A state railway is fitting out its wagon repair shops and apprentice schools with floor-mounted six-axis arc welding robots, bought by open tender. Welders are scarce and wagon parts come in short, mixed runs. The shops are far apart, so a local fitter must be able to change any motor with hand tools, without parting a joint. The torch cable must not catch on the work between the elbow and the torch. Spatter, grinding dust and splashed water are normal.

The arm is a middle-priced product. The maker is a machine builder with its own machining and assembly. It doesn't make motors or precision reducers, and tooling must pay for itself at this volume.

| Need | Target or limit |
|---|---|
| Volume | 400 a year |
| Tool | 6 kg, its centre up to 100 mm ahead of the flange and 80 mm off its axis |
| Wire feeder, carried near the elbow | up to 8 kg; four M6 on 60 × 90 mm |
| Reach, first axis to wrist centre | 1445 mm |
| J1 turn | ±170°, 171°/s |
| J2 shoulder | 155° forward, 90° back, 171°/s |
| J3 elbow | +150°, −85°, 171°/s |
| J4 forearm roll | ±190°, 294°/s |
| J5 wrist bend | +130°, −105°, 206°/s |
| J6 flange turn | ±360°, 520°/s |
| Repeatability | ±0.05 mm |
| Torch cable | up to 35 mm diameter |
| Mass | 215 kg at most |
| Floor | four M16 anchors on a 290 mm square; base with sockets within 510 × 400 mm |
| Tool face | ISO 9409-1-63-4-M6 |
| Supply, from the shop's drive cabinet | 220 V, 3 kVA |
| Protection | IP54 |

# The design

**What the brief asks of each joint**

1. **Links.** J2 stands 180 mm out from J1 and the upper arm is 590 mm long. The forearm lies 200 mm above J3 and runs 645 mm to the wrist centre. Reach is 180 + 590 + √(645² + 200²) = 1445 mm.

2. **Holding torque at full reach, from estimated link weights.** About J3, the elbow, forearm, wrist, tool and feeder give 15.9 kg m along the forearm and 9.0 kg m above the axis. Together that is 18.3 × 9.81 = 180 N m. About J2 it is (34 kg × 0.28 m + 46 kg × 0.59 m + 18.3) × 9.81 = 540 N m, or 470 N m without the feeder. J5 needs about 15 N m, and J6 59 N × 0.08 m = 4.7 N m.

3. **Gearing.** A ratio near 105 puts 171°/s at 3,000 rev/min on J1 to J3.

| Axis | Motor | Ratio | Rated / peak, N m |
|---|---|---|---|
| J1 | 2 kW | 106 | 490 / 1225 |
| J2 | 2 kW | 105 | 530 / 1500 |
| J3 | 750 W | 105 | 200 / 600 |
| J4 | 200 W | 78 | 34 / 92 |
| J5 | 100 W | 100 | 22 / 43 |
| J6 | 100 W | 41 | 8.5 / 25 |

J1 to J3 use cycloidal reducers whose own bearing pairs carry the link. J4 to J6 use strain wave reducers with crossed rollers, which are lighter out on the arm. Every motor has a brake and an absolute encoder.

**Getting the harness through a turning base**

4. A motor on the J1 axis would be simplest, but it would fill the only place where cables twist instead of winding round the drum. So J1's reducer is hollow. Its motor stands on the turret and drives it through a 20:65 spur pair. A motor beside the drum would also widen the base.

5. A fixed steel tube of 44 mm bore carries eight cables and an earth wire. They make a loose turn in the base, so 1.1 m takes the twist: 170 / 1.1 = 155° a metre, for cable rated at 180. But the turn's bends of 49 mm are only 4.5 diameters of the 11 mm cable, and must be drawn wider.

**One arm, on one side**

6. A forked upper arm would be stiffer, but it needs two bearings in line at each end and closes in the elbow. A single arm bolts to the reducers' output faces from outside. It is a hollow casting 76 mm thick with 9 mm walls. Ductile iron has more than twice aluminium's stiffness in the same outline, which a position tolerance needs. It makes this link about 34 kg.

7. Six M12 screws hold it at J2. At about 72 kN each, 0.047 m mean radius and friction of 0.15, they carry 3.0 kN m against a 1.5 kN m peak.

8. The base is grey iron and the turret ductile iron. The elbow, forearm and wrist are A356-T6, because their weight loads J2 and J3.

**Keeping the torch cable inside**

9. The wrist motors could sit behind the elbow and drive through nested shafts, but those would fill the roll axis. Instead both lie across the forearm below the torch cable. One belt drives J5's reducer. The other drives a shaft on the J5 axis, whose bevel pinion turns a ring round J6's hollow input. The torch cable passes a 40 mm pipe, the open fork and a 40 mm wrist tube. The price is that J5 also turns J6, which the controller must correct.

10. J4's motor lies below the roll axis, behind the elbow's neck, and drives by belt, which leaves the centre free.

11. Four 5 mm leads must cross J4. A spiral round the pipe would tighten and slacken. They lie side by side in a U instead, in a 6.5 mm gap between a drum on the pipe and a fixed guide. The U rolls 95° for J4's 190° and keeps its length.

**Running past the end**

12. The outstretched arm has about 72 kg m² about J1. At 2.98 rad/s that is 320 J. A soft C45 pin with a 22 mm neck bends through about 18 mm at a mean force near 18 kN, and is then changed. This is an estimate, still to be tested. It leaves out the motor's push of 1225 / 0.197 = 6.2 kN, with which the bend is 320 / (18 − 6.2) = 27 mm; whether the pin then still holds the lug must be worked out. A hard pin would pass a higher force to the cast iron.

13. J2 and J3 have 20 mm 42CrMo4 pins under polyurethane sleeves. At J2 the peak torque and the arm's weight give (1500 + 540) / 0.121 m = 17 kN, or about 280 MPa at the pin's root. Lugs inside the fork stop J5. J4 and J6 turn more than once round and have no hard stop.

**Making it at 400 a year**

- Links and belt covers are sand cast, with 2.5 mm of stock on machined faces and mostly 1° of draft or more. Welded links would need more labour and stress relief.
- Sheet covers, plates, tray and mast are laser cut, and bent where needed, so they need no tools of their own.
- Shafts, tubes, pins and the tool flange are turned. Seal lands are hardened and ground.
- The lead drum and guides are moulded in acetal, which gives smooth, drafted walls for the leads to roll on.
- Cable clamps are sintered PA12, as their grooves differ and no mould would pay.
- Foam gaskets are cut on steel-rule dies, nitrile ones by laser.
- Motors, reducers, bevel gears, belts, bearings, seals and connectors are bought.

**Assembly and service**

1. Press the cable tube into the base. Join the J1 reducer to the turret, lower both and bolt from below.
2. Fit the mast, J1 motor and stop, then the J2 reducer and motor and the upper arm.
3. Build the elbow with J3's drive and bolt it on.
4. Press the bevel ring onto J6's input with an anvil through the output's 50 mm bore, so that no force passes the reducer's bearings. Build the wrist into the fork, then fit its motors, belts and covers.
5. Join forearm and elbow. Fit the J4 belt, plate, wrist leads and guide pipe, in that order, then the cover and the J4 motor.
6. Draw in the harness plug by plug, close the clamps, grease, and set the zeros.

For service, J1, J2 and J3 motors come out on four screws each, and J4's on its slide after four. The wrist motors come out behind their covers. The brake leaves with the motor, so the arm must be propped first. A prop can slip and drop the arm on the fitter, so J2 and J3 need bolt-on locks that fit wherever a failed motor leaves the arm. They must hold at least twice the estimated 540 and 180 N m, with seats on the castings still to be worked out.

**Check against the brief**

| Target | Verdict |
|---|---|
| Reach | Met: 1445 mm |
| 6 kg tool | Met on estimated weights: J2 470 of 530 N m, J3 160 of 200, J4 15 of 34, J5 15 of 22, J6 4.7 of 8.5 |
| 8 kg feeder as well | Met for holding at full reach, on estimated weights: friction in the gearing helps to hold, so J2 needs at most 540 / 105 = 5.1 N m of its motor, which gives 6.4 (2 kW at 3,000 rev/min). Its reducer is rated 600 N m. J3 needs 180 / 105 = 1.7 of 2.4 N m. Lifting there takes 540 N m, about 2% over the rated 530; peak torque covers passing through, but the mean torque of a cycle spent lifting there must be worked out |
| Feeder holes | Met: four M6 on 60 × 90 mm |
| Ranges | Missed at J3's +150°, where the wrist power cable bends too tightly. Otherwise met by each axis alone, J5 only without the torch cable; the controller must keep the forearm off the base. Cable life at the other ends to be tested |
| Speeds | To be tested: the motors turn at 3,000 to 3,800 rev/min |
| Repeatability | To be tested: encoders sit on the motors, so belt and gear wind-up isn't measured |
| Torch cable | Met for diameter: 40 mm bores. Its bend in the fork fails by sum at both ends of J5's travel: the wrist tube starts 18 mm from the axis, so at a radius of 3 diameters a 35 mm cable bows 1.64 × 105 − 14 = 158 mm off the roll axis at +130° and 1.26 × 105 − 17 = 115 mm at −105°, past the 64 mm fork, and can catch on the work. Fork and wrist need a new cable way |
| Mass | Met on estimate: 190 kg of 215 |
| Floor and tool face | Met: anchors on 290 mm, base 459 × 350 mm of 510 × 400, four M6 on 63 mm |
| Motor change | Missed for J2 and J3, which can't be changed safely without their locks. Met for the other four. No joint is parted for any of the six. The encoder leaves with the motor, so the axis's zero must be set again, by its marks or by J3's key |
| Supply, IP54 | To be tested. The motors add up to 5.2 kW, so a working cycle's draw must first be set against the 3 kVA |
| Middle price at 400 a year | Not costed, nor is it shown that patterns and moulds pay: both sums are due before release |

Weak spots:
- Changing the J4 belt means taking out the guide pipe, the wrist leads and the motor plate.
- The 11 mm wrist power cable bends to an estimated 3.2 diameters with J3 at +150°. Moving cable usually wants 7.5 or more, so it needs a wider loop or thinner cables there, which may take more room at the elbow.
- The J2 and J3 stops are sized for a powered push. A full-speed run-in may bend a pin, and must be tested. A pin that gives way lets the arm swing on into someone, so both stops must be resized for the loaded arm at full speed, as J1's is; their seats may have to grow. The model that follows has none of the changes asked for here, and mustn't be released without the new stops, the locks and the gentler cable bends at J3, in the base and in the fork.

design.py (build123d, millimetres) builds the pieces and their assembly, and ends with product, the parts list, where each made piece names the folder of its shop programs. Its other words: bodies: what moves as one, the first standing still; joins: how the copies of a body hold; joints: a tree, each at 0 in the pose drawn; couples: gears, screws, belts and cables; cables: drawn only; order: each copy with the way it comes from, and how far; show: about six seconds of the product at work; stands: false if it is held, hung or bolted down; mounted: what a wall, door or bench holds; in_place: wound, tied or threaded where it sits; carries: the load of its use; yearly: how many are made in a year; spec: the ratings, loads, sizes and flows of such a product; drives: what moves each axis; tools: tool points with their payload; unit: two parts of one bought reducer or screw. Part 1 of 6:

FILE: design.py
"""Six-axis arc welding arm, 6 kg payload, 1445 mm reach, with a hollow forearm and wrist for the torch cable."""
import math
from dataclasses import dataclass
from functools import cache
from typing import NamedTuple

from build123d import *
from build123d.topology import topo_explore_connected_faces


X, Y, Z = Vector(1, 0, 0), Vector(0, 1, 0), Vector(0, 0, 1)


def polar(radius, angle, about=(0, 0)):
    return about[0] + radius * math.cos(math.radians(angle)), about[1] + radius * math.sin(math.radians(angle))


def circle_of(count, diameter, first=0, about=(0, 0)):
    return [polar(diameter / 2, first + k * 360 / count, about) for k in range(count)]


def grid(us, vs):
    return [(u, v) for u in us for v in vs]


def both(size, middle=0):
    return middle - size, middle + size


def below(way, level, depth):
    """The level that lies so deep under a face which looks along way."""
    return level - depth * sum(way)


def shifted(spots, by):
    return [(u + by[0], v + by[1]) for u, v in spots]


# A machined feature looks along "way", out of the metal; "level" is its face's coordinate on that axis.
# Its places are (x, y) on faces that look along Z, (x, z) along Y and (y, z) along X.
class Holes(NamedTuple):
    way: Vector
    level: float
    spots: list
    d: float
    depth: float
    kind: str = "clear"  # clear (through), blind, tapped, tapped through, reamed
    head: tuple = ()  # counterbore: diameter, depth
    sink: float = 0  # diameter of a 90 degree countersink
    fine: float = 0  # pitch, if not coarse
    point: float = 140  # of the drill


class Seat(NamedTuple):
    way: Vector
    level: float  # the floor
    at: tuple
    d: float
    depth: float
    lead: float = 0  # lead-in chamfer
    core: float = 0  # diameter left standing


class Flat(NamedTuple):
    way: Vector
    level: float
    us: tuple
    vs: tuple
    depth: float
    r: float = 0


class Mark(NamedTuple):  # a 90 degree groove; two in line across a joint show its zero
    way: Vector
    level: float
    ends: list
    deep: float = 1.2


@dataclass(frozen=True, eq=False)
class Motor:
    side: float
    length: float
    flange: float
    cap: tuple  # encoder cap: diameter, length
    pilot: tuple  # diameter, height
    circle: float
    bolts: int
    bolt: int
    shaft: tuple  # diameter, length
    key: float  # 0: a flat
    plugs: tuple  # diameters: power and brake, encoder
    sockets: list  # power and brake, encoder: mouth, the way it looks


@dataclass(frozen=True, eq=False)
class Cycloidal:
    length: float
    output: float  # diameter of the output face
    nose: float  # how far the output stands out of the case
    body: float
    flange: tuple  # diameter, its two faces behind the output face
    circle: float
    bolts: int
    bolt: int
    spots: list  # threads in the output face
    thread: int
    dowel: tuple
    bore: float
    ratio: float


class Junction(NamedTuple):  # a round flange socket and its plug
    at: tuple
    d: float
    flange: float
    pitch: float
    plug: tuple  # diameter, length


class Belt(NamedTuple):
    small: int  # teeth
    large: int
    length: float


PITCH = {3: 0.5, 4: 0.7, 5: 0.8, 6: 1, 8: 1.25, 10: 1.5, 12: 1.75}
CLEAR = {3: 3.4, 4: 4.5, 5: 5.5, 6: 6.6, 8: 9, 10: 11, 12: 13.5}
CAP_HEAD = {3: 5.5, 4: 7, 5: 8.5, 6: 10, 8: 13, 10: 16, 12: 18}  # ISO 4762
HEX = {2: 2, 3: 2.5, 4: 3, 5: 4, 6: 5, 8: 6, 10: 8, 12: 10}
SUNK_HEAD = 2.24  # ISO 10642, times the thread
STOCK, DRAFT, LEAD = 2.5, 1.5, 0.5  # machining stock and draft of the castings, lead-in chamfers
SLIP, TIGHT, GROUND_TIGHT = 0.04, 0.07, 0.04  # play of a pilot, grip of a turned and of a ground press fit
MILLED = 0.04  # a pilot's seat over 100 is milled, not bored, and has so much more play
GRIP, RUN, BALL_RIDGE = 0.02, 0.05, 2  # grip or play of a ball bearing's ring; gap in a bought unit
LIP_GRIP = 0.4  # of a shaft seal, a side
FACE_CORD, FACE_GROOVE = 1.5, (2, 1.15)  # O-rings between flanges, and their grooves' width and depth


def cord_groove(way, face, at, inside, walled=False):
    """The recess of an O-ring of that inside diameter, sunk into a face; walled: on its inside too."""
    wide, deep = FACE_GROOVE
    return Seat(way, below(way, face, deep), at, inside + 2 * wide, deep, core=inside * walled)


def sealed_pilot(way, face, at, d, depth):
    """A pilot bore, and the recess of the O-ring at its mouth."""
    return Seat(way, below(way, face, depth), at, d, depth - FACE_GROOVE[1], LEAD), cord_groove(way, face, at, d)


SHOULDER_OUT, SHOULDER_UP, ARM, ELBOW_UP, FOREARM, FLANGE_OUT = 180, 450, 590, 200, 645, 95
BASE_TURN, ARM_LEAN, FOREARM_DIP, WRIST_LIFT = -12, 52, 1.5, 3
J2_AT, J3_AT, J4_AT, J5_AT = (SHOULDER_OUT, SHOULDER_UP), (0, ARM), (0, ELBOW_UP), (FOREARM, 0)

# Servo motors with brake and absolute encoder, standard 100, 80, 60 and 40 mm frames. No power plug has the size of an encoder plug.
LARGE = Motor(100, 177, 12, (62, 50), (95, 3), 115, 4, 8, (19, 55), 6, (23, 16), [((0, 64, -140), Z), ((38, 14, -214), Y)])
MEDIUM = Motor(80, 112, 9, (60, 30), (70, 3), 90, 4, 6, (19, 35), 6, (15, 12), [((11, 48, -102), Y), ((-11, 48, -102), Y)])
SMALL = Motor(60, 62, 8, (56, 23), (50, 3), 70, 4, 5, (14, 30), 5, (11, 8), [((9, 39, -45), -Z), ((-9, 39, -45), -Z)])
TINY = Motor(40, 90, 6, (36, 24), (30, 2.5), 46, 2, 4, (8, 25), 0, (9, 7), [((-6, 27, -33), -Z), ((6, 26, -33), -Z)])
SHAFT_SHOULDER, SHAFT_FLAT, SHAFT_THREAD, PLUG_IN, PLUG_OUT = 4, 3.5, 18, 6, 12
PLUG_AMPS = {23: 35, 16: 20, 15: 16, 12: 4, 11: 8, 9: 5, 8: 2, 7: 2}  # by diameter

# Hard stops: a steel pin stands in a deep seat, under a polyurethane sleeve. Those of J2 and J3 are drawn down by an M8 screw.
# J1's is solid, soft and stepped: its neck bends at 12 to 22 kN, takes the 320 J of the outstretched arm with tool and feeder in 18 mm, and is then changed.
# Its thick foot leaves the iron round the seat at half its strength.
SLEEVE, SLEEVE_GRIP, STOP_OUT, PIN_RECESS = 28, 0.5, 20, (14, 8)
PIN, PIN_COLLAR, J2_PIN_IN, J3_PIN_IN, PIN_THREAD = 20, (2, 2), 36, 22, 14  # collar: proud, high
J1_PIN, J1_PIN_ROOT, J1_PIN_FOOT, J1_PIN_IN = 22, (26, 7), 32, 52  # root: diameter, height of its taper
J1_STOP_OUT, J1_STOP_BLOCK, J1_CAP_TOP, PLASTIC_PLAY = 71, (30, 32, 35), 2, 0.3

# Cycloidal reducers
J1_UNIT = Cycloidal(72, 150, 8, 182, (222, 36, 60), 204, 12, 8, circle_of(9, 118), 10, polar(59, 20), 56, 32.54)
J2_UNIT = Cycloidal(65, 128, 8, 156, (190, 30, 52), 172, 12, 8, grid(both(40), both(28)) + grid(both(43), (0,)), 12, (0, 51), 36, 105)
J3_UNIT = Cycloidal(62, 96, 8, 116, (145, 31, 51), 130, 12, 6, grid(both(29), both(21)) + grid(both(32), (0,)), 10, (0, 35), 33, 105)
DOWEL, DOWEL_IN, CARRIER_THREAD, CARRIER_PORT, CORD, INPUT_WALL, CASE_TURN = 8, 10, 22, 6, 2, 15, 15
J1_PORT_R, J1_PORT_ANGLE = 59, 100  # the grease leaves between two screws

# Strain wave reducers
J4_RING, J4_BODY, J4_PILOT, J4_INPUT, J4_BORE, J4_RATIO = 138, 110, 108, 76, 57, 50
J4_RING_THICK, J4_LENGTH, J4_INPUT_END = 16, 44, 63
J4_OILER = (6, 4, -4, 124)  # the sunk grease cup in the output ring: diameter, depth, level, angle
J4_OUTPUT_SPOTS, J4_DOWEL_AT, J4_DOWEL = circle_of(12, 124, 15), (62, 0), 5
J4_BODY_THREADS = Holes(-Z, -J4_LENGTH, circle_of(8, 99, 22.5), 4, 11, "tapped")
J4_INPUT_THREADS = Holes(-Z, -J4_INPUT_END, circle_of(6, 68), 3, 8, "tapped")
J5_OUTPUT, J5_BODY, J5_FLANGE, J5_LENGTH, J5_RATIO = 38, 64, (80, 24, 32), 38, 80
J5_OUTPUT_THREADS, J5_FLANGE_SPOTS = Holes(Z, 0, circle_of(6, 25), 5, 9, "tapped"), circle_of(6, 72)
J6_OUTPUT, J6_BODY, J6_FLANGE, J6_LENGTH, J6_INPUT, J6_INPUT_END, J6_BORE, J6_RATIO = 78, 90, 12, 36, 54, 48, 47, 30
J6_OUTPUT_BORE = 50  # wider than the wave generator's, whose front end stands on an anvil while the bevel ring is pressed on
J6_OUTPUT_THREADS, J6_FLANGE_SPOTS = Holes(Z, 0, circle_of(8, 66, 22.5), 4, 11, "tapped"), circle_of(8, 101, 22.5)
J5_DOWEL, J5_DOWEL_R, J6_DOWEL, TOOL_CIRCLE, WRIST_DOWEL_IN = 4, 14, 6, 63, 5
WRIST_DOWEL_GRIP, WRIST_DOWEL_PLAY = 0.02, 0.02  # these dowels are pressed into the wrist body and the tool flange, and slip into the reducers

# HTD 5M belts, 9 wide, and their pulleys
BELT_PITCH, BELT_WIDE, BELT_LAND, BELT_BACK, BELT_TOOTH, GROOVE = 5, 9, 0.57, 1.2, (2.9, 1.9), (3.4, 2.2)
J4_BELT, J5_BELT, J6_BELT = Belt(36, 56, 430), Belt(16, 20, 750), Belt(16, 20, 600)
PULLEY_FLANGE, PULLEY_FACE, PULLEY_LONG, SET_SCREW_AT = 1.2, 10.6, 20, 15


def key_top(shaft, key):
    return shaft / 2 + 0.4 * key  # DIN 6885


def pitch_radius(teeth):
    return teeth * BELT_PITCH / (2 * math.pi)


def belt_span(belt):
    """Distance between the pulleys, and the angle of the runs to that line."""
    rise, span = pitch_radius(belt.large) - pitch_radius(belt.small), belt.length / 2
    for _ in range(20):
        slant = math.asin(rise / span)
        span = (belt.length - BELT_PITCH * (belt.small + belt.large) / 2 - 2 * rise * slant) / (2 * math.cos(slant))
    return span, math.degrees(slant)


# Base
FOOT, FOOT_R, FOOT_TOP, PAD, PAD_HIGH, ANCHOR_PITCH = 350, 20, 20, 78, 6, 290
DRUM_FOOT, DRUM_TOP, DRUM_HIGH, DRUM_WALL = 342, 337, 256, 13
DECK, DECK_UNDER, DECK_BOSS, PEDESTAL, BASE_MOUTH = 172, 154, 140, 176, 250
BASE_RIBS, BASE_RIB, BASE_RIB_FROM, BASE_RIB_FOOT = 4, 10, 80, 50
J1_FACE, J1_PILOT_DEEP, J1_HEADS = 185, 5, 152
BOX_BACK, BOX_FRONT, BOX_HALF, BOX_TOP, BOX_WALL = -249, -120, 88, 185, 15
POST_BACK, POST_HALF, POST_R, POST_TOP, J1_STOP_R = -222, 32, 18, 191, 197
POST_BRIDGE = ((BOX_BACK + BOX_WALL - 1, -160), POST_HALF, 131)  # holds the pin's foot, from the box's rear wall to the drum: ends, half width, underside
REAR_WINDOW, SIDE_WINDOW = (both(55), (33, 158)), ((-233, -175), (42, 156))
TUBE, TUBE_BORE, TUBE_SPIGOT, TUBE_FOOT, TUBE_LAND, TUBE_TOP, TUBE_MOUTH = 50, 44, 49, 163, 350, 389, 66
SEAL_LEAD, LAND_GROUND = (1.75, 4.8), 0.15  # DIN 3760: a tube's 20 degree lead-in; its hardened land is ground so much under size
CLAMP_PITCH, CLAMP_THICK, CLAMP_POST, V_RING = 82, 12, 20, (48, 59, 11, 1)
BASE_FEET = [Flat(-Z, 0, both(PAD / 2 + 65, x), both(PAD / 2 + 6, y), STOCK + 1) for x, y in grid(*[both((FOOT - PAD) / 2)] * 2)]
BASE_DATUMS = [Flat(way, FOOT / 2, both(FOOT / 2 + 15), (0, FOOT_TOP + 1), STOCK + 1) for way in (X, Y)]  # locating edges
BASE_ANCHORS = Holes(-Z, 0, grid(both(ANCHOR_PITCH / 2), both(ANCHOR_PITCH / 2)), 18, FOOT_TOP)  # for M16
BASE_DOWELS = Holes(-Z, 0, [(-115, 155), (115, -155)], 12, 10, "reamed")
BASE_EYES = Holes(-Z, 0, grid(both(115), both(155))[::3] + grid(both(155), both(115))[1:3], 12, FOOT_TOP, "tapped through")  # for four M12 lifting eyes
BASE_LID, BASE_LID_THICK, BASE_LID_CIRCLE = 280, 2, 265
BASE_LID_SEAT = Seat(-Z, PAD_HIGH + 1.5, (0, 0), BASE_LID + 2, 1.5)
BASE_LID_THREADS = Holes(-Z, BASE_LID_SEAT.level, circle_of(8, BASE_LID_CIRCLE, 22.5), 5, 8, "tapped")
BASE_SCREW_FACE = Seat(-Z, J1_HEADS, (0, 0), DECK_BOSS + 6, STOCK + 1)
EARTH_AT, EARTH_LUG, EARTH_TAG, EARTH_WASHER = (-42, 144), (22, 26), 0.8, 0.6  # a lug behind the connector plate
EARTH_FACE = Flat(-X, BOX_BACK + 11, (REAR_WINDOW[0][0] + 2, EARTH_AT[0] + 34), (EARTH_AT[1] - 22, REAR_WINDOW[1][1] - 2), STOCK + 1, 10)
EARTH_THREAD = Holes(-X, EARTH_FACE.level, [EARTH_AT], 5, 10, "tapped")
BASE_TOP = Seat(Z, J1_FACE + J1_PILOT_DEEP, (0, 0), PEDESTAL + 8, STOCK + 1)
BASE_PILOT = Seat(Z, J1_FACE, (0, 0), J1_UNIT.output + MILLED, J1_PILOT_DEEP, LEAD)
BASE_SCREWS = Holes(Z, J1_FACE, J1_UNIT.spots, CLEAR[10], J1_FACE - J1_HEADS)
BASE_DOWEL = Holes(Z, J1_FACE, [(J1_UNIT.dowel[0], -J1_UNIT.dowel[1])], DOWEL + 0.02, DOWEL_IN + 1, "reamed")
BASE_GROOVE, BASE_RIM_GROOVE = cord_groove(Z, J1_FACE, (0, 0), J1_UNIT.bore + 2), cord_groove(Z, J1_FACE, (0, 0), 135, True)  # against grease and water, either side of the screws
TUBE_SEAT = Seat(Z, TUBE_FOOT, (0, 0), TUBE_SPIGOT, BASE_GROOVE.level - TUBE_FOOT, LEAD)
J1_PORT_AT, DRAIN_LEVEL, DRAIN_RIB = polar(J1_PORT_R, J1_PORT_ANGLE), (DECK + DECK_UNDER) / 2, 26  # the old grease runs through a rib of the deck to the far side
BASE_PORT, BASE_PORT_GROOVE = Holes(Z, J1_FACE, [J1_PORT_AT], 9, J1_FACE - DRAIN_LEVEL, "blind"), cord_groove(Z, J1_FACE, J1_PORT_AT, 10)
BASE_DRAIN = Holes(Y, DRUM_FOOT / 2 - 1, [(J1_PORT_AT[0], DRAIN_LEVEL)], 14, 15, "tapped", fine=1.5)
BASE_DRAIN_WAY = Holes(Y, BASE_DRAIN.level, BASE_DRAIN.spots, 12.5, round(BASE_DRAIN.level - J1_PORT_AT[1]) + 3, "blind", point=118)
BASE_MARK = Mark(-Y, 1.5 - DRUM_TOP / 2, grid((0,), (DRUM_HIGH - 14, DRUM_HIGH + 3)), 1.5)
POST_FACE = Flat(Z, POST_TOP, (POST_BACK - 12, -DRUM_TOP / 2 - 3), both(POST_HALF + 14), STOCK + 1, 10)
POST_SEAT = Seat(Z, POST_TOP - J1_PIN_IN, (-J1_STOP_R, 0), J1_PIN_FOOT, J1_PIN_IN, LEAD)
POST_THREAD = Holes(-X, POST_BRIDGE[0][0], [(0, POST_SEAT.level + 9)], 6, -J1_STOP_R - J1_PIN_FOOT / 2 - POST_BRIDGE[0][0] + 1, "tapped through")  # behind the connector plate
STOP_BLOCK_ROOM = Seat(-Z, J1_PIN_ROOT[1], (0, 0), J1_PIN_ROOT[0] + PLASTIC_PLAY, J1_PIN_ROOT[1])
STOP_BLOCK_BORE = Seat(-Z, J1_STOP_BLOCK[2] + 0.5, (0, 0), J1_PIN + PLASTIC_PLAY, J1_STOP_BLOCK[2] + 0.5 - J1_PIN_ROOT[1])
STOP_BLOCK_THREADS = Holes(-Y, -J1_STOP_BLOCK[1] / 2, grid((0,), (13, 27)), 5, (J1_STOP_BLOCK[1] - J1_PIN) / 2 + 1, "tapped through")
REAR_FACE = Flat(-X, BOX_BACK, both(BOX_HALF + 22), (FOOT_TOP - 4, BOX_TOP + 4), 6)
REAR_THREADS = Holes(-X, BOX_BACK, grid(both(66), both(67, 103) + (103,)), 5, 9, "tapped")
SIDE_RECESS = Flat(-Y, -83, (BOX_BACK - 30, -157), (FOOT_TOP + 4, 175), 6, 10)
SIDE_THREADS = Holes(-Y, SIDE_RECESS.level, grid((-241, -166), (54, 144)), 4, 8, "tapped")

# Connector plate, battery hatch and its board
REAR_PLATE, REAR_PLATE_THICK, HATCH, HATCH_THICK = (both(75), (27, 179)), 4, ((BOX_BACK + 1, -158), (25, 174)), 2
SOCKET_AT, SOCKET, SOCKET_FLANGE, SOCKET_THICK, SOCKET_HOLES, SOCKET_DEEP = (-27, 96), 38, 43, 2.5, grid(both(17.5), both(17.5)), 22  # encoders: MIL-DTL-26482, shell 24
POWER_AT, POWER_FLANGE, POWER_HOUSING, POWER_CUT, POWER_HOLES, POWER_DEEP = (27, 96), (43, 113, 3), (93, 29), (35, 82), grid(both(16), both(51.5)), 9  # EN 175301-801, size 16 B
BASE_CLAMP_AT, PILLAR = (0, 82), (8, 100, 6)  # the harness is clamped on two pillars behind the plate, and comes out with it; across flats, length, stud
BOARD, BOARD_R, BOARD_THICK, BOARD_AT, BOARD_HOLES, STANDOFF = (50, 52), 2, 1.6, (-204, 126), grid(both(20), both(21)), (4.2, 8)
STANDOFF_THREAD = Holes(Z, STANDOFF[1], [(0, 0)], 3, 4, "blind")
STANDOFF_HOLE = 4.2
BATTERY_AT, BATTERY_EARS, BATTERY_PLUG, ENCODER_PLUG, PLUG_PITCH = (-204, 70), grid(both(22), (0,)), (0, 20), (0, -19), 2  # JST PH

# Turret
SKIRT, SKIRT_UNDER, SKIRT_THICK, SKIRT_BOSS, COLLAR, COLLAR_TOP = 344, 259, 7, 232, 226, 282
CUP, CUP_WALL, CUP_FLOOR, CUP_TOP, CHEEK, CHEEK_FROM, FAR_RIM = 216, 11, 335, 480, -92, 347, 392
CUP_RIM = [(-125, 361, 0), (-62, 366, 140), (75, 470, 0), (130, 470, 0), (130, CUP_TOP + 1, 0), (-125, CUP_TOP + 1, 0)]
J1_SEAT = J1_FACE + J1_UNIT.flange[2]
GEAR_MODULE, PINION_TEETH, WHEEL_TEETH, BACKLASH, J1_MOTOR_ANGLE = 2, 20, 65, 0.1, 97
J1_MOTOR_AT, J1_MOTOR_FACE = polar(GEAR_MODULE * (PINION_TEETH + WHEEL_TEETH) / 2, J1_MOTOR_ANGLE), 395
DOME, DOME_TOP, DOME_BOSS, DOME_BOSS_TOP, GEAR_ROOM, GEAR_ROOF = 164, 360, 116, 371, 142, 346
SUN, SUN_BORE, SUN_TOP, SUN_IN, SUN_BEARING = 74, 53, 331, 14, (60, 78, 10)
SUN_THREADS = Holes(-Z, J1_FACE - SUN_TOP, circle_of(6, 65), 5, 12, "tapped")
WHEEL_FOOT, WHEEL_WIDE, WHEEL_BEARING, WHEEL_SPRING, TUBE_SEAL = 328, 14, (80, 100, 10), (99.5, 90, 2), (TUBE, 72, 8)
PINION_FOOT, PINION_WIDE, PINION_SHANK, PINION_WASHER = 326, 18, 34, (28, 5)
BARREL, BARREL_FAR, J2_FACE, J2_MOTOR_FACE, J2_MOTOR_ROOM = 198, 38, -98, -2, 160
J2_SEAT = J2_FACE + J2_UNIT.flange[2]
STOP_PAD, STOP_PAD_FACE, STOP_PAD_ARC, J2_STOP_R, J2_STOP_ANGLES, LUG_SWEEP = 134, -58, (218, 296), 121, (228, 281), 130
LEGS = [(262, 140, 76), (272, 143, 73), (330, 192, 38), (384, 201, 38)]  # height, front, half width
LEGS_BACK, LEG_ROOM, LEG_WINDOW, LEG_WINDOW_AT = 40, [(280, 136, 55), (330, 178, 25), (338, 180, 25)], 34, (128, 305)
MOTOR_PEDESTAL = [(-41, 304, 10), (41, 304, 10), (55, 345, 10), (55, J1_MOTOR_FACE + 4.5, 0), (-55, J1_MOTOR_FACE + 4.5, 0), (-67, 360, 20)]  # x from the motor's axis
NOSE, NOSE_HALF, NOSE_UNDER, NOSE_ROOT, J1_LUG, J1_LUG_UNDER = 211, 16, 268, (130, 370), 28, 249
TOP_LUG = ((166, 196), (-38, 15), 562)
COLLAR_PADS, ZERO_BLOCK = (((-75, -52), -102), ((-44, -22), -114), ((42, 66), -108)), ((42, 54), (390, 408))
SKIRT_RIB, SKIRT_RIB_ANGLE = (6, 4), 157  # wide, high
TURRET_UNDER = Seat(-Z, J1_SEAT, (0, 0), SKIRT_BOSS + 6, STOCK + 1)
TURRET_PILOT = Seat(-Z, J1_SEAT + 14, (0, 0), J1_UNIT.body + MILLED, 14, 1)
TURRET_THREADS = Holes(-Z, J1_SEAT, circle_of(J1_UNIT.bolts, J1_UNIT.circle), 8, 17, "tapped")
WHEEL_SEAT = Seat(-Z, GEAR_ROOF + WHEEL_BEARING[2], (0, 0), WHEEL_BEARING[1] + GRIP, WHEEL_BEARING[2], LEAD)  # the outer ring slides
WHEEL_RELIEF = Seat(-Z, WHEEL_SEAT.level + 1, (0, 0), WHEEL_SPRING[1], 1)
TUBE_SEAL_SEAT = Seat(-Z, WHEEL_RELIEF.level + 9, (0, 0), TUBE_SEAL[1], 9, 1)
J1_MOTOR_PAD = Flat(Z, J1_MOTOR_FACE, both(66, J1_MOTOR_AT[0]), both(60, J1_MOTOR_AT[1]), 6)
J1_MOTOR_PILOT, J1_MOTOR_GROOVE = sealed_pilot(Z, J1_MOTOR_FACE, J1_MOTOR_AT, LARGE.pilot[0], 5)
J1_MOTOR_THREADS = Holes(Z, J1_MOTOR_FACE, circle_of(4, LARGE.circle, 45, J1_MOTOR_AT), 8, 15, "tapped")
J1_GREASE = Holes(Z, DOME_TOP, [polar(66, 175), polar(66, 215)], 8, DOME_TOP - GEAR_ROOF, "tapped through", fine=1)
MAST_TURN, MAST_POSTS = 20, [(45, angle) for angle in (135, 210, 330)]
TURRET_CLAMP = Holes(Z, DOME_BOSS_TOP + 2, [polar(r, angle + MAST_TURN) for r, angle in MAST_POSTS], 5, 11, "tapped", (12, 2))
TOP_LUG_FACE = Flat(Z, TOP_LUG[2], both(25, sum(TOP_LUG[0]) / 2), (-46, 22), STOCK + 1)
NIPPLE_THREAD = Holes(Z, TOP_LUG[2], [(sum(TOP_LUG[0]) / 2, -28)], 6, 8, "tapped")
NIPPLE_WAY = Holes(Z, TOP_LUG[2], NIPPLE_THREAD.spots, 5, 44)
J2_CASE_FACE = Seat(-Y, J2_SEAT, J2_AT, BARREL + 4, 16)
J2_CASE_PILOT = Seat(-Y, J2_SEAT + 14, J2_AT, J2_UNIT.body + MILLED, 14, 1)
J2_CASE_THREADS = Holes(-Y, J2_SEAT, circle_of(J2_UNIT.bolts, J2_UNIT.circle, CASE_TURN, J2_AT), 8, 15, "tapped")
J2_STOP_THREADS = Holes(-Y, STOP_PAD_FACE, [polar(J2_STOP_R, a, J2_AT) for a in J2_STOP_ANGLES], 8, J2_PIN_IN + PIN_THREAD, "tapped", (PIN, J2_PIN_IN))
J2_STOP_FACES = [Seat(-Y, STOP_PAD_FACE, at, SLEEVE + 2, 14) for at in J2_STOP_THREADS.spots]
COLLAR_HOLES = [Holes(-Y, face, [at], 6, 6, "blind") for (_, face), at in zip(COLLAR_PADS, ((-63.5, 275), (-33, 275), (49, 278)))]
SKIRT_MARK = Mark(-Y, -SKIRT / 2, grid((0,), (SKIRT_UNDER - 3, SKIRT_UNDER + SKIRT_THICK + 3)))
J2_MARK_AT = -7  # beside the nipple
TOP_LUG_MARK = Mark(Z, TOP_LUG[2], grid((SHOULDER_OUT + J2_MARK_AT,), (TOP_LUG[1][0] - 3, TOP_LUG[1][1] + 3)))
J2_MOTOR_PAD = Seat(Y, J2_MOTOR_FACE, J2_AT, 144, STOCK + 1)
J2_MOTOR_PILOT, J2_MOTOR_GROOVE = sealed_pilot(Y, J2_MOTOR_FACE, J2_AT, LARGE.pilot[0], 6)
J2_MOTOR_THREADS = Holes(Y, J2_MOTOR_FACE, circle_of(4, LARGE.circle, 45, J2_AT), 8, 15, "tapped")

# Upper arm: z runs from J2 to J3, x forward. Outlines are wrapped round circles (x, z, radius; hollow if negative).
ARM_FACE, ARM_PARTING, ARM_BACK, ARM_WALL, ARM_EDGE = -180, -140, -104, 9, 7
ARM_OUTLINE = [(0, 0, 85), (355, 256, -350), (305, 378, -300), (0, ARM, 69), (1502, 265, 1600)]
SHOULDER_POCKET, SHOULDER_FLOOR = [(0, 0, 75), (-30, 98, 48)], -140
ELBOW_POCKET, ELBOW_FLOOR, ELBOW_HUB_FLOOR, ELBOW_HUB = [(0, ARM, 58), (-33, 489, 38)], -146, -168, 140
HUB_RINGS, RING_PROUD = [(0, SHOULDER_FLOOR, 122, 50), (ARM, ELBOW_HUB_FLOOR, 94, 44)], 1.5  # z, floor, ring, centre boss
ARM_PADS = [(-44, 207, 0, ARM_FACE), (-45, 412, 0, ARM_FACE), (-18, 91, 13, SHOULDER_FLOOR), (-24, 497, -12, ELBOW_FLOOR)]  # x, z, turn, face
PAD_LONG, PAD_WIDE, PAD_PROUD, PAD_HOLES = 66, 27, 4, 38
J3_FACE, J2_HUB, J2_HUB_END, HUB_PILOT_DEEP = -132, 166, -92, 6
ARM_LUG = (105, 126, (85, 129), -65)  # radii, arc, end
ARM_WINDOWS, ARM_WINDOW, ARM_CLAMP_PITCH, ARM_CLAMP_SPOTS = [(-46, 260), (-42, 425)], 46, 66, grid(both(17), (27,))
J2_HUB_FACE = Seat(Y, J2_HUB_END, (0, 0), J2_HUB + 8, STOCK + 1)
J2_HUB_PILOT = Seat(Y, J2_FACE, (0, 0), J2_UNIT.output + MILLED, HUB_PILOT_DEEP, LEAD)
J3_HUB_ROOM = Seat(Y, J3_FACE + HUB_PILOT_DEEP, J3_AT, J3_UNIT.body + 4, ARM_BACK - J3_FACE - HUB_PILOT_DEEP)
J3_HUB_PILOT = Seat(Y, J3_FACE, J3_AT, J3_UNIT.output, HUB_PILOT_DEEP, LEAD)
ARM_DOWELS = [Holes(Y, face, shifted([unit.dowel], at), DOWEL + 0.02, DOWEL_IN + 1, "reamed") for face, unit, at in ((J2_FACE, J2_UNIT, (0, 0)), (J3_FACE, J3_UNIT, J3_AT))]
J3_STOP_R, J3_STOP_ANGLES, J3_STOP_BOSS = 89, (270, 217), 34  # the second stands in an ear behind the arm's edge
J3_STOP_THREADS = Holes(Y, ARM_BACK + 1, [polar(J3_STOP_R, a, J3_AT) for a in J3_STOP_ANGLES], 8, J3_PIN_IN + PIN_THREAD, "tapped", (PIN, J3_PIN_IN))
J3_STOP_FACES = [Seat(Y, J3_STOP_THREADS.level, at, J3_STOP_BOSS + 2, STOCK + 1) for at in J3_STOP_THREADS.spots]
ARM_CLAMP_FACES = [Flat(Y, ARM_BACK + 1, both(38, x), both(50, z), STOCK + 1) for x, z in ARM_WINDOWS]
ARM_CLAMPS = Holes(Y, ARM_BACK + 1, circle_of(2, ARM_CLAMP_PITCH, 90, ARM_WINDOWS[0]) + shifted([(u, -v) for u, v in ARM_CLAMP_SPOTS], ARM_WINDOWS[1]), 5, ARM_WALL + 1, "tapped through")
ARM_EARTH_AT, ARM_EARTH_BOSS = ARM_WINDOWS[0], 18  # inside the arm, opposite its lower window
ARM_EARTH_FACE = Seat(Y, ARM_FACE + 16, ARM_EARTH_AT, ARM_EARTH_BOSS + 8, STOCK + 1)
ARM_EARTH_THREAD = Holes(Y, ARM_EARTH_FACE.level, [ARM_EARTH_AT], 5, 10, "tapped")
J3_GAUGE_AT, J3_GAUGE = 20, 5  # above the J3 axis: at its zero a 5 mm key lies in a slot of the arm's rim and in one of the elbow's pad
ARM_GAUGE_SLOT = Flat(Y, ARM_BACK - 10, (61, 74), both(J3_GAUGE / 2, ARM + J3_GAUGE_AT), 10, 2)
ARM_MARK = Mark(Y, ARM_LUG[3], grid((J2_MARK_AT,), (ARM_LUG[0] - 3, ARM_LUG[1] + 3)))
J2_HUB_SCREWS = Holes(-Y, SHOULDER_FLOOR - RING_PROUD, J2_UNIT.spots, CLEAR[12], J2_FACE - SHOULDER_FLOOR + RING_PROUD, head=(20, 13))
J3_HUB_SCREWS = Holes(-Y, ELBOW_HUB_FLOOR - RING_PROUD, shifted(J3_UNIT.spots, J3_AT), CLEAR[10], J3_FACE - ELBOW_HUB_FLOOR + RING_PROUD, head=(17.5, 11))
HUB_GREASE = [Holes(-Y, screws.level, [(0, z - unit.dowel[1])], 10, 14, "tapped", (15, 3), fine=1) for screws, z, unit in ((J2_HUB_SCREWS, 0, J2_UNIT), (J3_HUB_SCREWS, ARM, J3_UNIT))]
HUB_GREASE_WAYS = [Holes(-Y, plug.level, plug.spots, 9, screws.depth) for plug, screws in zip(HUB_GREASE, (J2_HUB_SCREWS, J3_HUB_SCREWS))]
HUB_GROOVES = [cord_groove(Y, J2_FACE, (0, 0), 64), cord_groove(Y, J3_FACE, J3_AT, 45)]  # round the grease rooms
PORT_GROOVES = [cord_groove(Y, face, way.spots[0], 10) for face, way in zip((J2_FACE, J3_FACE), HUB_GREASE_WAYS)]
ARM_PAD_THREADS = [Holes(-Y, face - PAD_PROUD, circle_of(2, PAD_HOLES, angle, (x, z)), 6, 7, "tapped") for x, z, angle, face in ARM_PADS]

# Elbow housing: origin on J3, x along the forearm
J3_SEAT, J3_BARREL, J3_MOTOR_FACE, J3_MOTOR_ROOM = J3_FACE + J3_UNIT.flange[2], 144, -30, 124
RING, RING_BACK, RING_FRONT, NECK_HALF, NECK_WALL = 168, 164, 234, 58, 8
NECK = [(36, -62, 0), (92, -8, 120), (229, 57, 56), (231, 190, 0), (RING_BACK + 2, 190, 0), (RING_BACK + 2, 136, 16), (102, 84, 150), (20, 64.5, 0), (16, 50, 0)]
NECK_ROOM, CHIN_ROOM = [(40, -46), (88, -1, 128), (221, 63, 48), (222, 168), (100, 168), (40, 100)], [(192, 54, 4), (229, 54, 4), (231, 116), (192, 116)]
NECK_FLARE, NECK_EDGE = [(NECK_HALF, -80, 0), (NECK_HALF, 134, 50), (72, 159, 20), (72, ELBOW_UP, 0)], 6
CHIN, CHIN_HALF = [(186, 46, 0), (236, 46, 4), (239, 85, 20), (239, 125, 0), (186, 125, 0)], 46
RING_PAD, RING_PAD_AT, RING_PAD_FACE, RING_BOSS, RING_BOSS_AT, RING_BOSS_TOP = (63, 24), (195, 222), -87, 25, (196, 0), 291
J3_PAD, J3_PAD_ARC, J3_PAD_FACE = (70, 97), (6, 56), -97
ELBOW_LUGS = [((-42, -21), (-80, -62), 79), ((23, 43), (-80, -62), 78)]  # both pass under the J3 stops
ELBOW_WEB = ((40, 52), (-80, -62), 72)  # fills the narrow root between the second lug and the pad
J4_FACE, J4_WALL = 242, 10
J4_SEAT, J4_MOTOR_AT, J4_BELT_FROM = J4_FACE - J4_LENGTH, (0, ELBOW_UP - belt_span(J4_BELT)[0]), 166
J3_CASE_FACE = Seat(-Y, J3_SEAT, (0, 0), J3_UNIT.flange[0] + 5, 18)
J3_CASE_PILOT = Seat(-Y, J3_SEAT + 12, (0, 0), J3_UNIT.body + MILLED, 12, 1)
J3_CASE_THREADS = Holes(-Y, J3_SEAT, circle_of(J3_UNIT.bolts, J3_UNIT.circle, CASE_TURN), 6, 14, "tapped")
RING_PAD_THREADS = Holes(-Y, RING_PAD_FACE, circle_of(2, 41, 90, RING_PAD_AT), 5, 8, "tapped")
J3_MOTOR_PAD = Seat(Y, J3_MOTOR_FACE, (0, 0), J3_MOTOR_ROOM - 6, STOCK + 1)
J3_MOTOR_PILOT, J3_MOTOR_GROOVE = sealed_pilot(Y, J3_MOTOR_FACE, (0, 0), MEDIUM.pilot[0], 6)
J3_MOTOR_THREADS = Holes(Y, J3_MOTOR_FACE, circle_of(4, MEDIUM.circle, 45), 6, 13, "tapped")
J3_GREASE = Holes(Y, J3_MOTOR_FACE, [(0, 45)], 8, 20, "tapped through", fine=1)
ELBOW_CLAMP_AT, ELBOW_CLAMP_DEEP, ELBOW_CLAMP_FOOT = (-58, 7), 16, 10  # behind the J3 motor
ELBOW_CLAMP_THREADS = Holes(Y, J3_MOTOR_FACE, grid((-48,), both(15)), 5, 11.5, "tapped")
J4_PILOT_SEAT = Seat(X, J4_SEAT, J4_AT, J4_BODY + MILLED, 6, LEAD)
RING_FACE = Seat(-X, RING_BACK, J4_AT, RING + 4, 14)
J4_SCREW_FACE = Seat(-X, J4_SEAT - J4_WALL, J4_AT, J4_BODY, STOCK + 1)
J4_BODY_SCREWS = Holes(-X, J4_SEAT - J4_WALL, shifted(J4_BODY_THREADS.spots, J4_AT), CLEAR[4], J4_WALL)
RING_THREADS = Holes(-X, RING_BACK, grid(both(62), both(34, ELBOW_UP)), 5, 12, "tapped")
BELT_WINDOW = [(*J4_MOTOR_AT, 35), (*J4_AT, 56)]  # in the wall that closes the J4 belt's room
BELT_WALL, BELT_SEAL, FOAM, FOAM_FITTED = 6, (0.5, 7.5), 5, 3.5  # the gasket lies so far outside the window
BELT_PORT_FACE = Seat(Y, NECK_HALF - 1, (178, 140), 21, 14)  # a gauge presses the middle of the belt's far span through this port
BELT_PORT = Holes(Y, BELT_PORT_FACE.level, [BELT_PORT_FACE.at], 14, 15, "tapped through", fine=1.5)
NECK_DRAIN = Holes(Y, NECK_HALF, [(74, -8)], 6, NECK_WALL + 4)
RING_EYE = Holes(Z, RING_BOSS_TOP, [RING_BOSS_AT], 10, 15, "tapped")  # for an eye that steadies the lift
ELBOW_GAUGE_SLOT = Flat(-Y, J3_PAD_FACE + 3, (J3_PAD[0] - 3, J3_PAD[1] + 4), both(J3_GAUGE / 2, J3_GAUGE_AT), 3, 2)
RING_MARK = Mark(X, RING_FRONT, grid((0,), (ELBOW_UP + J4_RING / 2, ELBOW_UP + RING / 2 + 2)))

# J4 motor plate, pulley and the elbow box. The box is a cover without a floor: four screws free it, and nothing is wired to it.
BOX_XS, BOX_SIDE, BOX_ZS, SHEET, BEND_R = (61, 163.5), 80, (141, 258), 1.5, 1.5
BOX_HOLE, BOX_HOLE_AT, BOX_PLUG_DEEP, BOX_GROMMET, SEAM = 45, (112, 219), 10, 60, 0.2
SHELF_SIDE, SHELF_TOP, SHELF_THICK = 60, 278, 18
J4_PLATE_THICK, TONGUE, TONGUE_ZS, J4_PLATE_HOLES = 10, 47.5, (53, 131), (96, 66)  # the guide pipe and the wrist leads pass one hole, the motor's pulley the other
J4_SLIDE, J4_SLIDE_THICK, J4_SLIDE_SLOTS, SLOT_PLAY = (92, 74), 6, grid(both(37), both(24)), 2  # only the motor moves to tension the belt
J4_PLATE_BACK = RING_BACK - J4_PLATE_THICK
J4_MOTOR_FACE = J4_PLATE_BACK - J4_SLIDE_THICK  # the slide lies on the plate, not in it, and sets the motor back by its thickness
BOX_SCREW_SPOTS = grid((RING_BACK - J4_PLATE_THICK / 2,), both(22, ELBOW_UP))
BOX_SEAL, BOX_SEAL_GRIP, CLINCH_NUT = 5, 1.4, (8.7, 2, 6.4, 0.9)  # the nut: diameter and height of its body and its shank
SHELF_XS, SHELF_GRIP = (BOX_XS[0], J4_PLATE_BACK), 23  # the shelf is screwed through the J4 motor plate into the ring, and clears the box
SHELF_RING_THREADS = Holes(-X, RING_BACK, grid(both(30), (SHELF_TOP - SHELF_THICK / 2,)), 6, 14, "tapped")
SHELF_SCREWS = Holes(X, SHELF_XS[1], SHELF_RING_THREADS.spots, CLEAR[6], SHELF_GRIP + 3)
SHELF_HEADS = [Seat(-X, SHELF_XS[1] - SHELF_GRIP, at, 11, SHELF_XS[1] - SHELF_XS[0] - SHELF_GRIP) for at in SHELF_SCREWS.spots]
SHELF_THREADS = Holes(Z, SHELF_TOP, grid(both(30, 108), both(45)), 6, 12, "tapped")  # for a wire feeder of up to 8 kg
PIPE, PIPE_BORE, PIPE_SPIGOT, PIPE_XS = 45, 40, 44, (56, 296)
J4_PULLEY_FOOT, J4_PULLEY_TEETH, J4_PULLEY_WIDE, J4_PULLEY_BORE, PULLEY_RIM = 167, 11, 15, 60, 2.5

# The box's floor is a tray on the J4 motor plate; its places are (across, back from the plate). It carries the sockets of the wrist leads
TRAY_THICK, TRAY_GAP, TRAY_LEG, TRAY_SCREWS, TRAY_EARTH_AT = 2, 0.5, 19, grid(both(28) + both(42), (12,)), (60, 16)
POWER_JUNCTION = Junction((60, 73), 23, 28, 22, (26, 32))  # M23

ENCODER_JUNCTION = Junction((60, 44), 17, 24, 18, (20, 26))  # M17
JUNCTIONS, JUNCTION_FLANGE, JUNCTION_BACK, JUNCTION_NOSE, JUNCTION_GAP = (POWER_JUNCTION, ENCODER_JUNCTION), 4, 12, 14, 6

# The four wrist leads lie side by side in a U, in the gap between a drum on the pipe and a fixed guide round it. The U rolls half as far
# as J4 turns, 95 degrees each way, and keeps its length. One leg is clamped on the guide, the other in the drum. Angles count from +y
LEAD_R, LEAD_ROOM, LEAD_LOOP_AT, LEAD_LOOP_R, LEAD_LEGS = 46, (43, 49.5), (107.5, 177), 24.5, 72  # loop: x, angle; radius of the innermost; where the legs leave
MOULD_WALL, MOULD_DRAFT = 2.5, 0.6
LEAD_DRUM_XS, LEAD_DRUM_PARTING, LEAD_DRUM_RIM, LEAD_POCKET = (63.5, 148), 112, (48, 2), ((-30, 68), 99)
LEAD_HUB, LEAD_HUB_XS, LEAD_HUB_ARC, LEAD_SPOKES, LEAD_BOSS = 51, (101, 140), (-46, 220), (90, 215), 10
LEAD_DRUM_THREAD = Holes(Y, LEAD_ROOM[0], [(0, LEAD_DRUM_PARTING)], 5, LEAD_ROOM[0] - PIPE / 2 + 1, "tapped through")
LEAD_DRUM_SPOT = Holes(Y, PIPE / 2, LEAD_DRUM_THREAD.spots, 3.5, (PIPE - PIPE_BORE) / 2 + 0.5, sink=6)
LEAD_GUIDE_XS, LEAD_GUIDE_ROOT, LEAD_GUIDE_LIP, LEAD_WINDOW = (64, 151.5), 3.2, (45, 2), ((35, 64), 116)
LEAD_DIVE = (-45, 35.5)  # the line on which the outer leads pass round the pipe
LEAD_EARS, LEAD_EAR = (57, both(22)), (9, 4)  # radius, angles; wide, thick
LEAD_CLAMP, LEAD_PAIRS, LEAD_SEAT, LEAD_NUT_WAY = (32, 7.5), 9, 3, 6.8  # long, thick; its nut lies in a channel behind its seat
DRUM_CLAMP, GUIDE_CLAMP = (20, 35, (0, 82.5)), (0, 66, (6, 132.5))  # angle, distance and place of the leads in each clamp

# Forearm: x as on the elbow, z from the roll axis
HOOD, HOOD_WALL, HOOD_END = 138, 7, 480
HOOD_TOP = [(J4_FACE - 10, 69.5, 0), (345, 65, 150), (HOOD_END, 6, 0), (HOOD_END, -80, 0), (J4_FACE - 10, -80, 0)]
HOOD_MOUTH = [(345, 0, 22), (410, -50, 80), (460, -60, 0), (500, -60, 0), (500, 60, 0), (460, 60, 0), (410, 50, 80)]
FORK_R, FORK_GAP, FORK_ROOT, RIM, RIM_WALL = 64, 60, 455, 92, 10
SIDE_OUTLINE = [(J4_FACE + 16, -93, 15), (FOREARM, 0, FORK_R), (356, 714, -700), (J4_FACE + 15, -11, 14)]
BAY_SIDE, FORK_WEB, BAY_ROOF, BAY_FLOOR, FOREARM_WALL, ROOT_THICK, BULKHEAD = 77, 67, -32, (-102, -81), 6, 14, (276, 283)
RIBS, RIB_FIRST, RIB_STEP, RIB_THICK, RIB_EDGE, RIB_ROOT = (32, 28, 25, 22, 19), 262, 20.5, 5, 2, (55, -5)
COVER_FLANGE, COVER_TIER, COVER_TOP, COVER_WALL, COVER_SCREWS, COVER_SCREW_IN = 6, 17, 22, 4, 16, 6
COVER_STEP = [(263, -80, 8), (272, -87, 8), (FOREARM, 0, 52.5), (356, 714, -711.5), (263, -16, 8)]
COVER_PANEL = [(276, -68, 8), (292, -81.5, 8), (FOREARM, 0, 48), (356, 714, -716), (296, -40, 28)]
GASKET, GASKET_FITTED = 1, 0.85
WRIST_MOTOR_Z, WRIST_MOTOR_FACE, PULLEY_FROM, J5_FACE, CAP_SEAT = -55, 78, 86, -46, 78
J5_MOTOR_AT, J6_MOTOR_AT = [(FOREARM - math.sqrt(belt_span(b)[0] ** 2 - WRIST_MOTOR_Z ** 2), WRIST_MOTOR_Z) for b in (J5_BELT, J6_BELT)]
MOTOR_WINDOW, MOTOR_PADS = ((-35, 24), both(22)), ((-51, -33), (22, 41))
MOTOR_PLATE = [(-52, -20, 4), (-26, -22, 10), (24, -22, 10), (42, -12, 4), (42, 16, 4), (24, 22, 10), (-26, 22, 10), (-52, 20, 4)]
MOTOR_PLATE_THICK, MOTOR_PLATE_SLOTS = 4, [(-42, -11), (-42, 11), (32, 6)]
CAP, CAP_SPIGOT, CAP_THICK, FORK_BEARING, FORK_BEARING_AT, FORK_SPRING = 105, 91, 5, (50, 65, 7), 66, (64.5, 57, 1.5)
ROOT_FACE = Seat(-X, J4_FACE, (0, 0), HOOD + 12, STOCK + 1)
ROOT_PILOT = Seat(-X, J4_FACE + 4, (0, 0), J4_PILOT + MILLED, 4, LEAD)
ROOT_THREADS = Holes(-X, J4_FACE, J4_OUTPUT_SPOTS, 5, 10.5, "tapped")
ROOT_DOWEL = Holes(-X, J4_FACE, [J4_DOWEL_AT], J4_DOWEL + 0.02, 8, "reamed")
PIPE_SEAT = Seat(-X, PIPE_XS[1], (0, 0), PIPE_SPIGOT, PIPE_XS[1] - BULKHEAD[0], LEAD)
PIPE_BOSS = PIPE + 13
PIPE_THREAD = Holes(Z, PIPE_BOSS / 2, [(PIPE_XS[1] - 6, 0)], 5, (PIPE_BOSS - PIPE_SPIGOT) / 2 + 1, "tapped through")
PIPE_ACCESS = Holes(Z, HOOD / 2, PIPE_THREAD.spots, 6, HOOD_WALL + 4)
PIPE_SPOT = Holes(Y, (PIPE_SPIGOT - SLIP) / 2, [(0, PIPE_THREAD.spots[0][0])], 3.5, (PIPE_SPIGOT - PIPE_BORE) / 2 + 0.5, sink=6)  # the set screw's end sits in it, and locks the pipe by its shape
RIM_HOLE = Holes(Z, 23, [(459, -80)], 5, 5, "blind")
J5_LUG = (54, 72, (166, 219), 8)  # radii, arc and height of the stop inside each arm of the fork, which the wrist's pads meet
ROOT_MARK = Mark(-X, J4_FACE, grid((0,), both(2, HOOD / 2)))
FORK_MARK = Holes(X, FOREARM + FORK_R + 1, [(FORK_GAP + 5, 0)], 3, 2.5, "blind")
RIM_FACES = [Flat(side * Y, side * RIM, (160, 790), (-116, 70), STOCK + 1) for side in (-1, 1)]
MOTOR_FACES = [Flat(side * Y, side * WRIST_MOTOR_FACE, (x - 55, x + 45), both(20, z), STOCK + 1, 6) for side, (x, z) in ((-1, J5_MOTOR_AT), (1, J6_MOTOR_AT))]
MOTOR_THREADS = [Holes(side * Y, side * WRIST_MOTOR_FACE, shifted(MOTOR_PLATE_SLOTS, at), 4, FOREARM_WALL + 1, "tapped through") for side, at in ((-1, J5_MOTOR_AT), (1, J6_MOTOR_AT))]
J5_SEAT = Seat(-Y, J5_FACE - J5_FLANGE[1], J5_AT, J5_FLANGE[0] + 10, STOCK + 1)
J5_BORE = Seat(-Y, -FORK_GAP + 0.5, J5_AT, J5_BODY, -J5_SEAT.level - FORK_GAP + 0.5, LEAD)
J5_THREADS = Holes(-Y, J5_SEAT.level, shifted(J5_FLANGE_SPOTS, J5_AT), 4, -J5_SEAT.level - FORK_GAP, "tapped through")
CAP_FACE = Seat(Y, CAP_SEAT, J5_AT, CAP + 2, RIM - CAP_SEAT)
CAP_BORE = Seat(Y, FORK_GAP - 0.5, J5_AT, CAP_SPIGOT, CAP_SEAT - FORK_GAP + 0.5, LEAD)
CAP_THREADS = Holes(Y, CAP_SEAT, circle_of(6, 98.5, 30, J5_AT), 3, 8, "tapped")

# Wrist: origin at the wrist centre
WRIST_NOSE, WRIST_BACK, WRIST_CHEEK, J6_FACE = 113, 18, 92, 84
WRIST_GAP, WRIST_SIDES, WRIST_ROOM, WRIST_WALLS = (-32, 21), (-48, 50), 80, (25, 28)
WRIST_FRONT, WRIST_PAD, WRIST_PAD_AT, WRIST_PAD_FACE = J6_FACE - J6_FLANGE, (20, 72), 60, 58
BEVEL_MODULE, BEVEL_TEETH, BEVEL_FACE, BEVEL_BACK, BEVEL_WASHER = 1.5, (44, 48), 7, 46, (16, 3)
TRUNNION, TRUNNION_SPIGOT, TRUNNION_THICK, TRUNNION_END = 90, 71, 4, 83
SHAFT_BEARING, SHAFT_BEARINGS_AT, SHAFT_SEAL, SHAFT_XS, SHAFT_END, SHAFT_KEY = (12, 24, 6), (BEVEL_BACK, 68), (15, 26, 7), (36.5, 106), 8, (4, 8)
WRIST_TUBE, WRIST_TUBE_BORE, WRIST_TUBE_XS, WRIST_TUBE_LAND, WRIST_SEAL = 45, 40, (WRIST_BACK, J6_FACE + 4), 32, (45, 52, 4)
TOOL_FLANGE, TOOL_SPIGOT, TOOL_PILOT = 80, (55, 2), 40  # ISO 9409-1-63-4-M6
NOSE_FACE = Seat(X, WRIST_FRONT, (0, 0), WRIST_NOSE + 6, STOCK + 1)
NOSE_PILOT, NOSE_GROOVE = sealed_pilot(X, WRIST_FRONT, (0, 0), J6_BODY, J6_LENGTH - J6_FLANGE + 1)
NOSE_THREADS = Holes(X, WRIST_FRONT, J6_FLANGE_SPOTS, 4, 11.5, "tapped")
NOSE_SEAL_SEAT = Seat(X, WRIST_WALLS[0] - WRIST_SEAL[2], (0, 0), WRIST_SEAL[1], WRIST_SEAL[2], LEAD)
NOSE_ROOM = Seat(X, WRIST_WALLS[0], (0, 0), WRIST_ROOM, NOSE_PILOT.level - WRIST_WALLS[0])  # cut with the reducer's seat, 2.3 clear of the bevel ring's teeth
NOSE_GREASE = [Holes(side * Z, side * WRIST_NOSE / 2, [(36, 0)], 8, 10, "tapped", fine=1) for side in (-1, 1)]  # a plug can't pass its narrow way
NOSE_GREASE_WAYS = [Holes(port.way, port.level, port.spots, 4, (WRIST_NOSE - WRIST_ROOM) / 2 + 1) for port in NOSE_GREASE]
CHEEK_FACES = [Seat(side * Y, level, (0, 0), WRIST_CHEEK + 2, 10) for side, level in zip((-1, 1), WRIST_SIDES)]
WRIST_PAD_THREADS = [Holes(side * Y, side * WRIST_PAD_FACE, grid((WRIST_PAD_AT,), both(29)), 5, 7, "tapped") for side in (-1, 1)]
J5_PILOT = Seat(-Y, J5_FACE, (0, 0), J5_OUTPUT, J5_FACE - WRIST_SIDES[0], LEAD)
J5_SCREWS = Holes(-Y, J5_FACE, J5_OUTPUT_THREADS.spots, CLEAR[5], WRIST_GAP[0] - J5_FACE)
J5_HEADS = [Seat(Y, WRIST_GAP[0] - 5.5, spot, 9, 6) for spot in J5_OUTPUT_THREADS.spots]
WRIST_DOWEL = Holes(-Y, J5_FACE, [(0, -J5_DOWEL_R)], J5_DOWEL - WRIST_DOWEL_GRIP, WRIST_DOWEL_IN + 1, "reamed")
WRIST_MARK = Mark(Y, WRIST_PAD_FACE, grid(both(WRIST_PAD[0] / 2 + 3, WRIST_PAD_AT), (0,)))  # for J5 at one end and J6 at the other
BEVEL_BORE, BEVEL_GROOVE = sealed_pilot(Y, WRIST_SIDES[1], (0, 0), TRUNNION_SPIGOT, WRIST_SIDES[1] - WRIST_WALLS[1])
ACCESS_BORE = Seat(Y, WRIST_GAP[1] - 0.5, (0, 0), 35, WRIST_WALLS[1] - WRIST_GAP[1] + 0.5, LEAD)
ACCESS_PLUG_HIGH, TOOL_CORD = 6, 51
TRUNNION_THREADS = Holes(Y, WRIST_SIDES[1], circle_of(6, 82.5, 30), 4, 9.5, "tapped")

# Turned and milled pieces, in their own frames
WHEEL_HIGH, PINION_HIGH = WHEEL_SEAT.level - WHEEL_SPRING[2] - WHEEL_FOOT, J1_MOTOR_FACE - SHAFT_SHOULDER - PINION_FOOT
WHEEL_SCREWS = Holes(Z, WHEEL_HIGH, SUN_THREADS.spots, CLEAR[5], WHEEL_FOOT + WHEEL_HIGH - SUN_TOP, head=(9, 13))
J4_PULLEY_SCREWS = Holes(-Z, 0, J4_INPUT_THREADS.spots, CLEAR[3], J4_FACE - J4_INPUT_END - J4_PULLEY_FOOT, head=(6, 6))
J4_PLATE_SCREWS = [Holes(-Z, 0, holes.spots, CLEAR[holes.d], J4_PLATE_THICK, sink=sink) for holes, sink in ((RING_THREADS, 11.3), (SHELF_RING_THREADS, 0))]
J4_PLATE_SLIDE, J4_PLATE_TRAY, J4_PLATE_GUIDES = [Holes(-Z, 0, spots, d, J4_PLATE_THICK, "tapped through") for spots, d in (
    (shifted(J4_SLIDE_SLOTS, J4_MOTOR_AT), 5), (shifted(TRAY_SCREWS, (0, BOX_ZS[0])), 3), ([polar(LEAD_EARS[0], a + k, J4_AT) for k in (0, 180) for a in LEAD_EARS[1]], 4))]
J4_PLATE_EDGES = [Holes(side * X, side * (BOX_SIDE - SHEET), [(z, x - J4_PLATE_BACK) for x, z in BOX_SCREW_SPOTS], 4, 8, "tapped") for side in (-1, 1)]
SHAFT_END_THREAD = Holes(-Z, SHAFT_XS[0], [(0, 0)], 5, 12, "tapped")
SHAFT_KEY_SEAT = Flat(X, key_top(SHAFT_BEARING[0], SHAFT_KEY[0]) - SHAFT_KEY[0], both(SHAFT_KEY[0] / 2), (SHAFT_XS[0] + 1, SHAFT_XS[0] + 1 + SHAFT_KEY[1]), SHAFT_KEY[0], SHAFT_KEY[0] / 2)
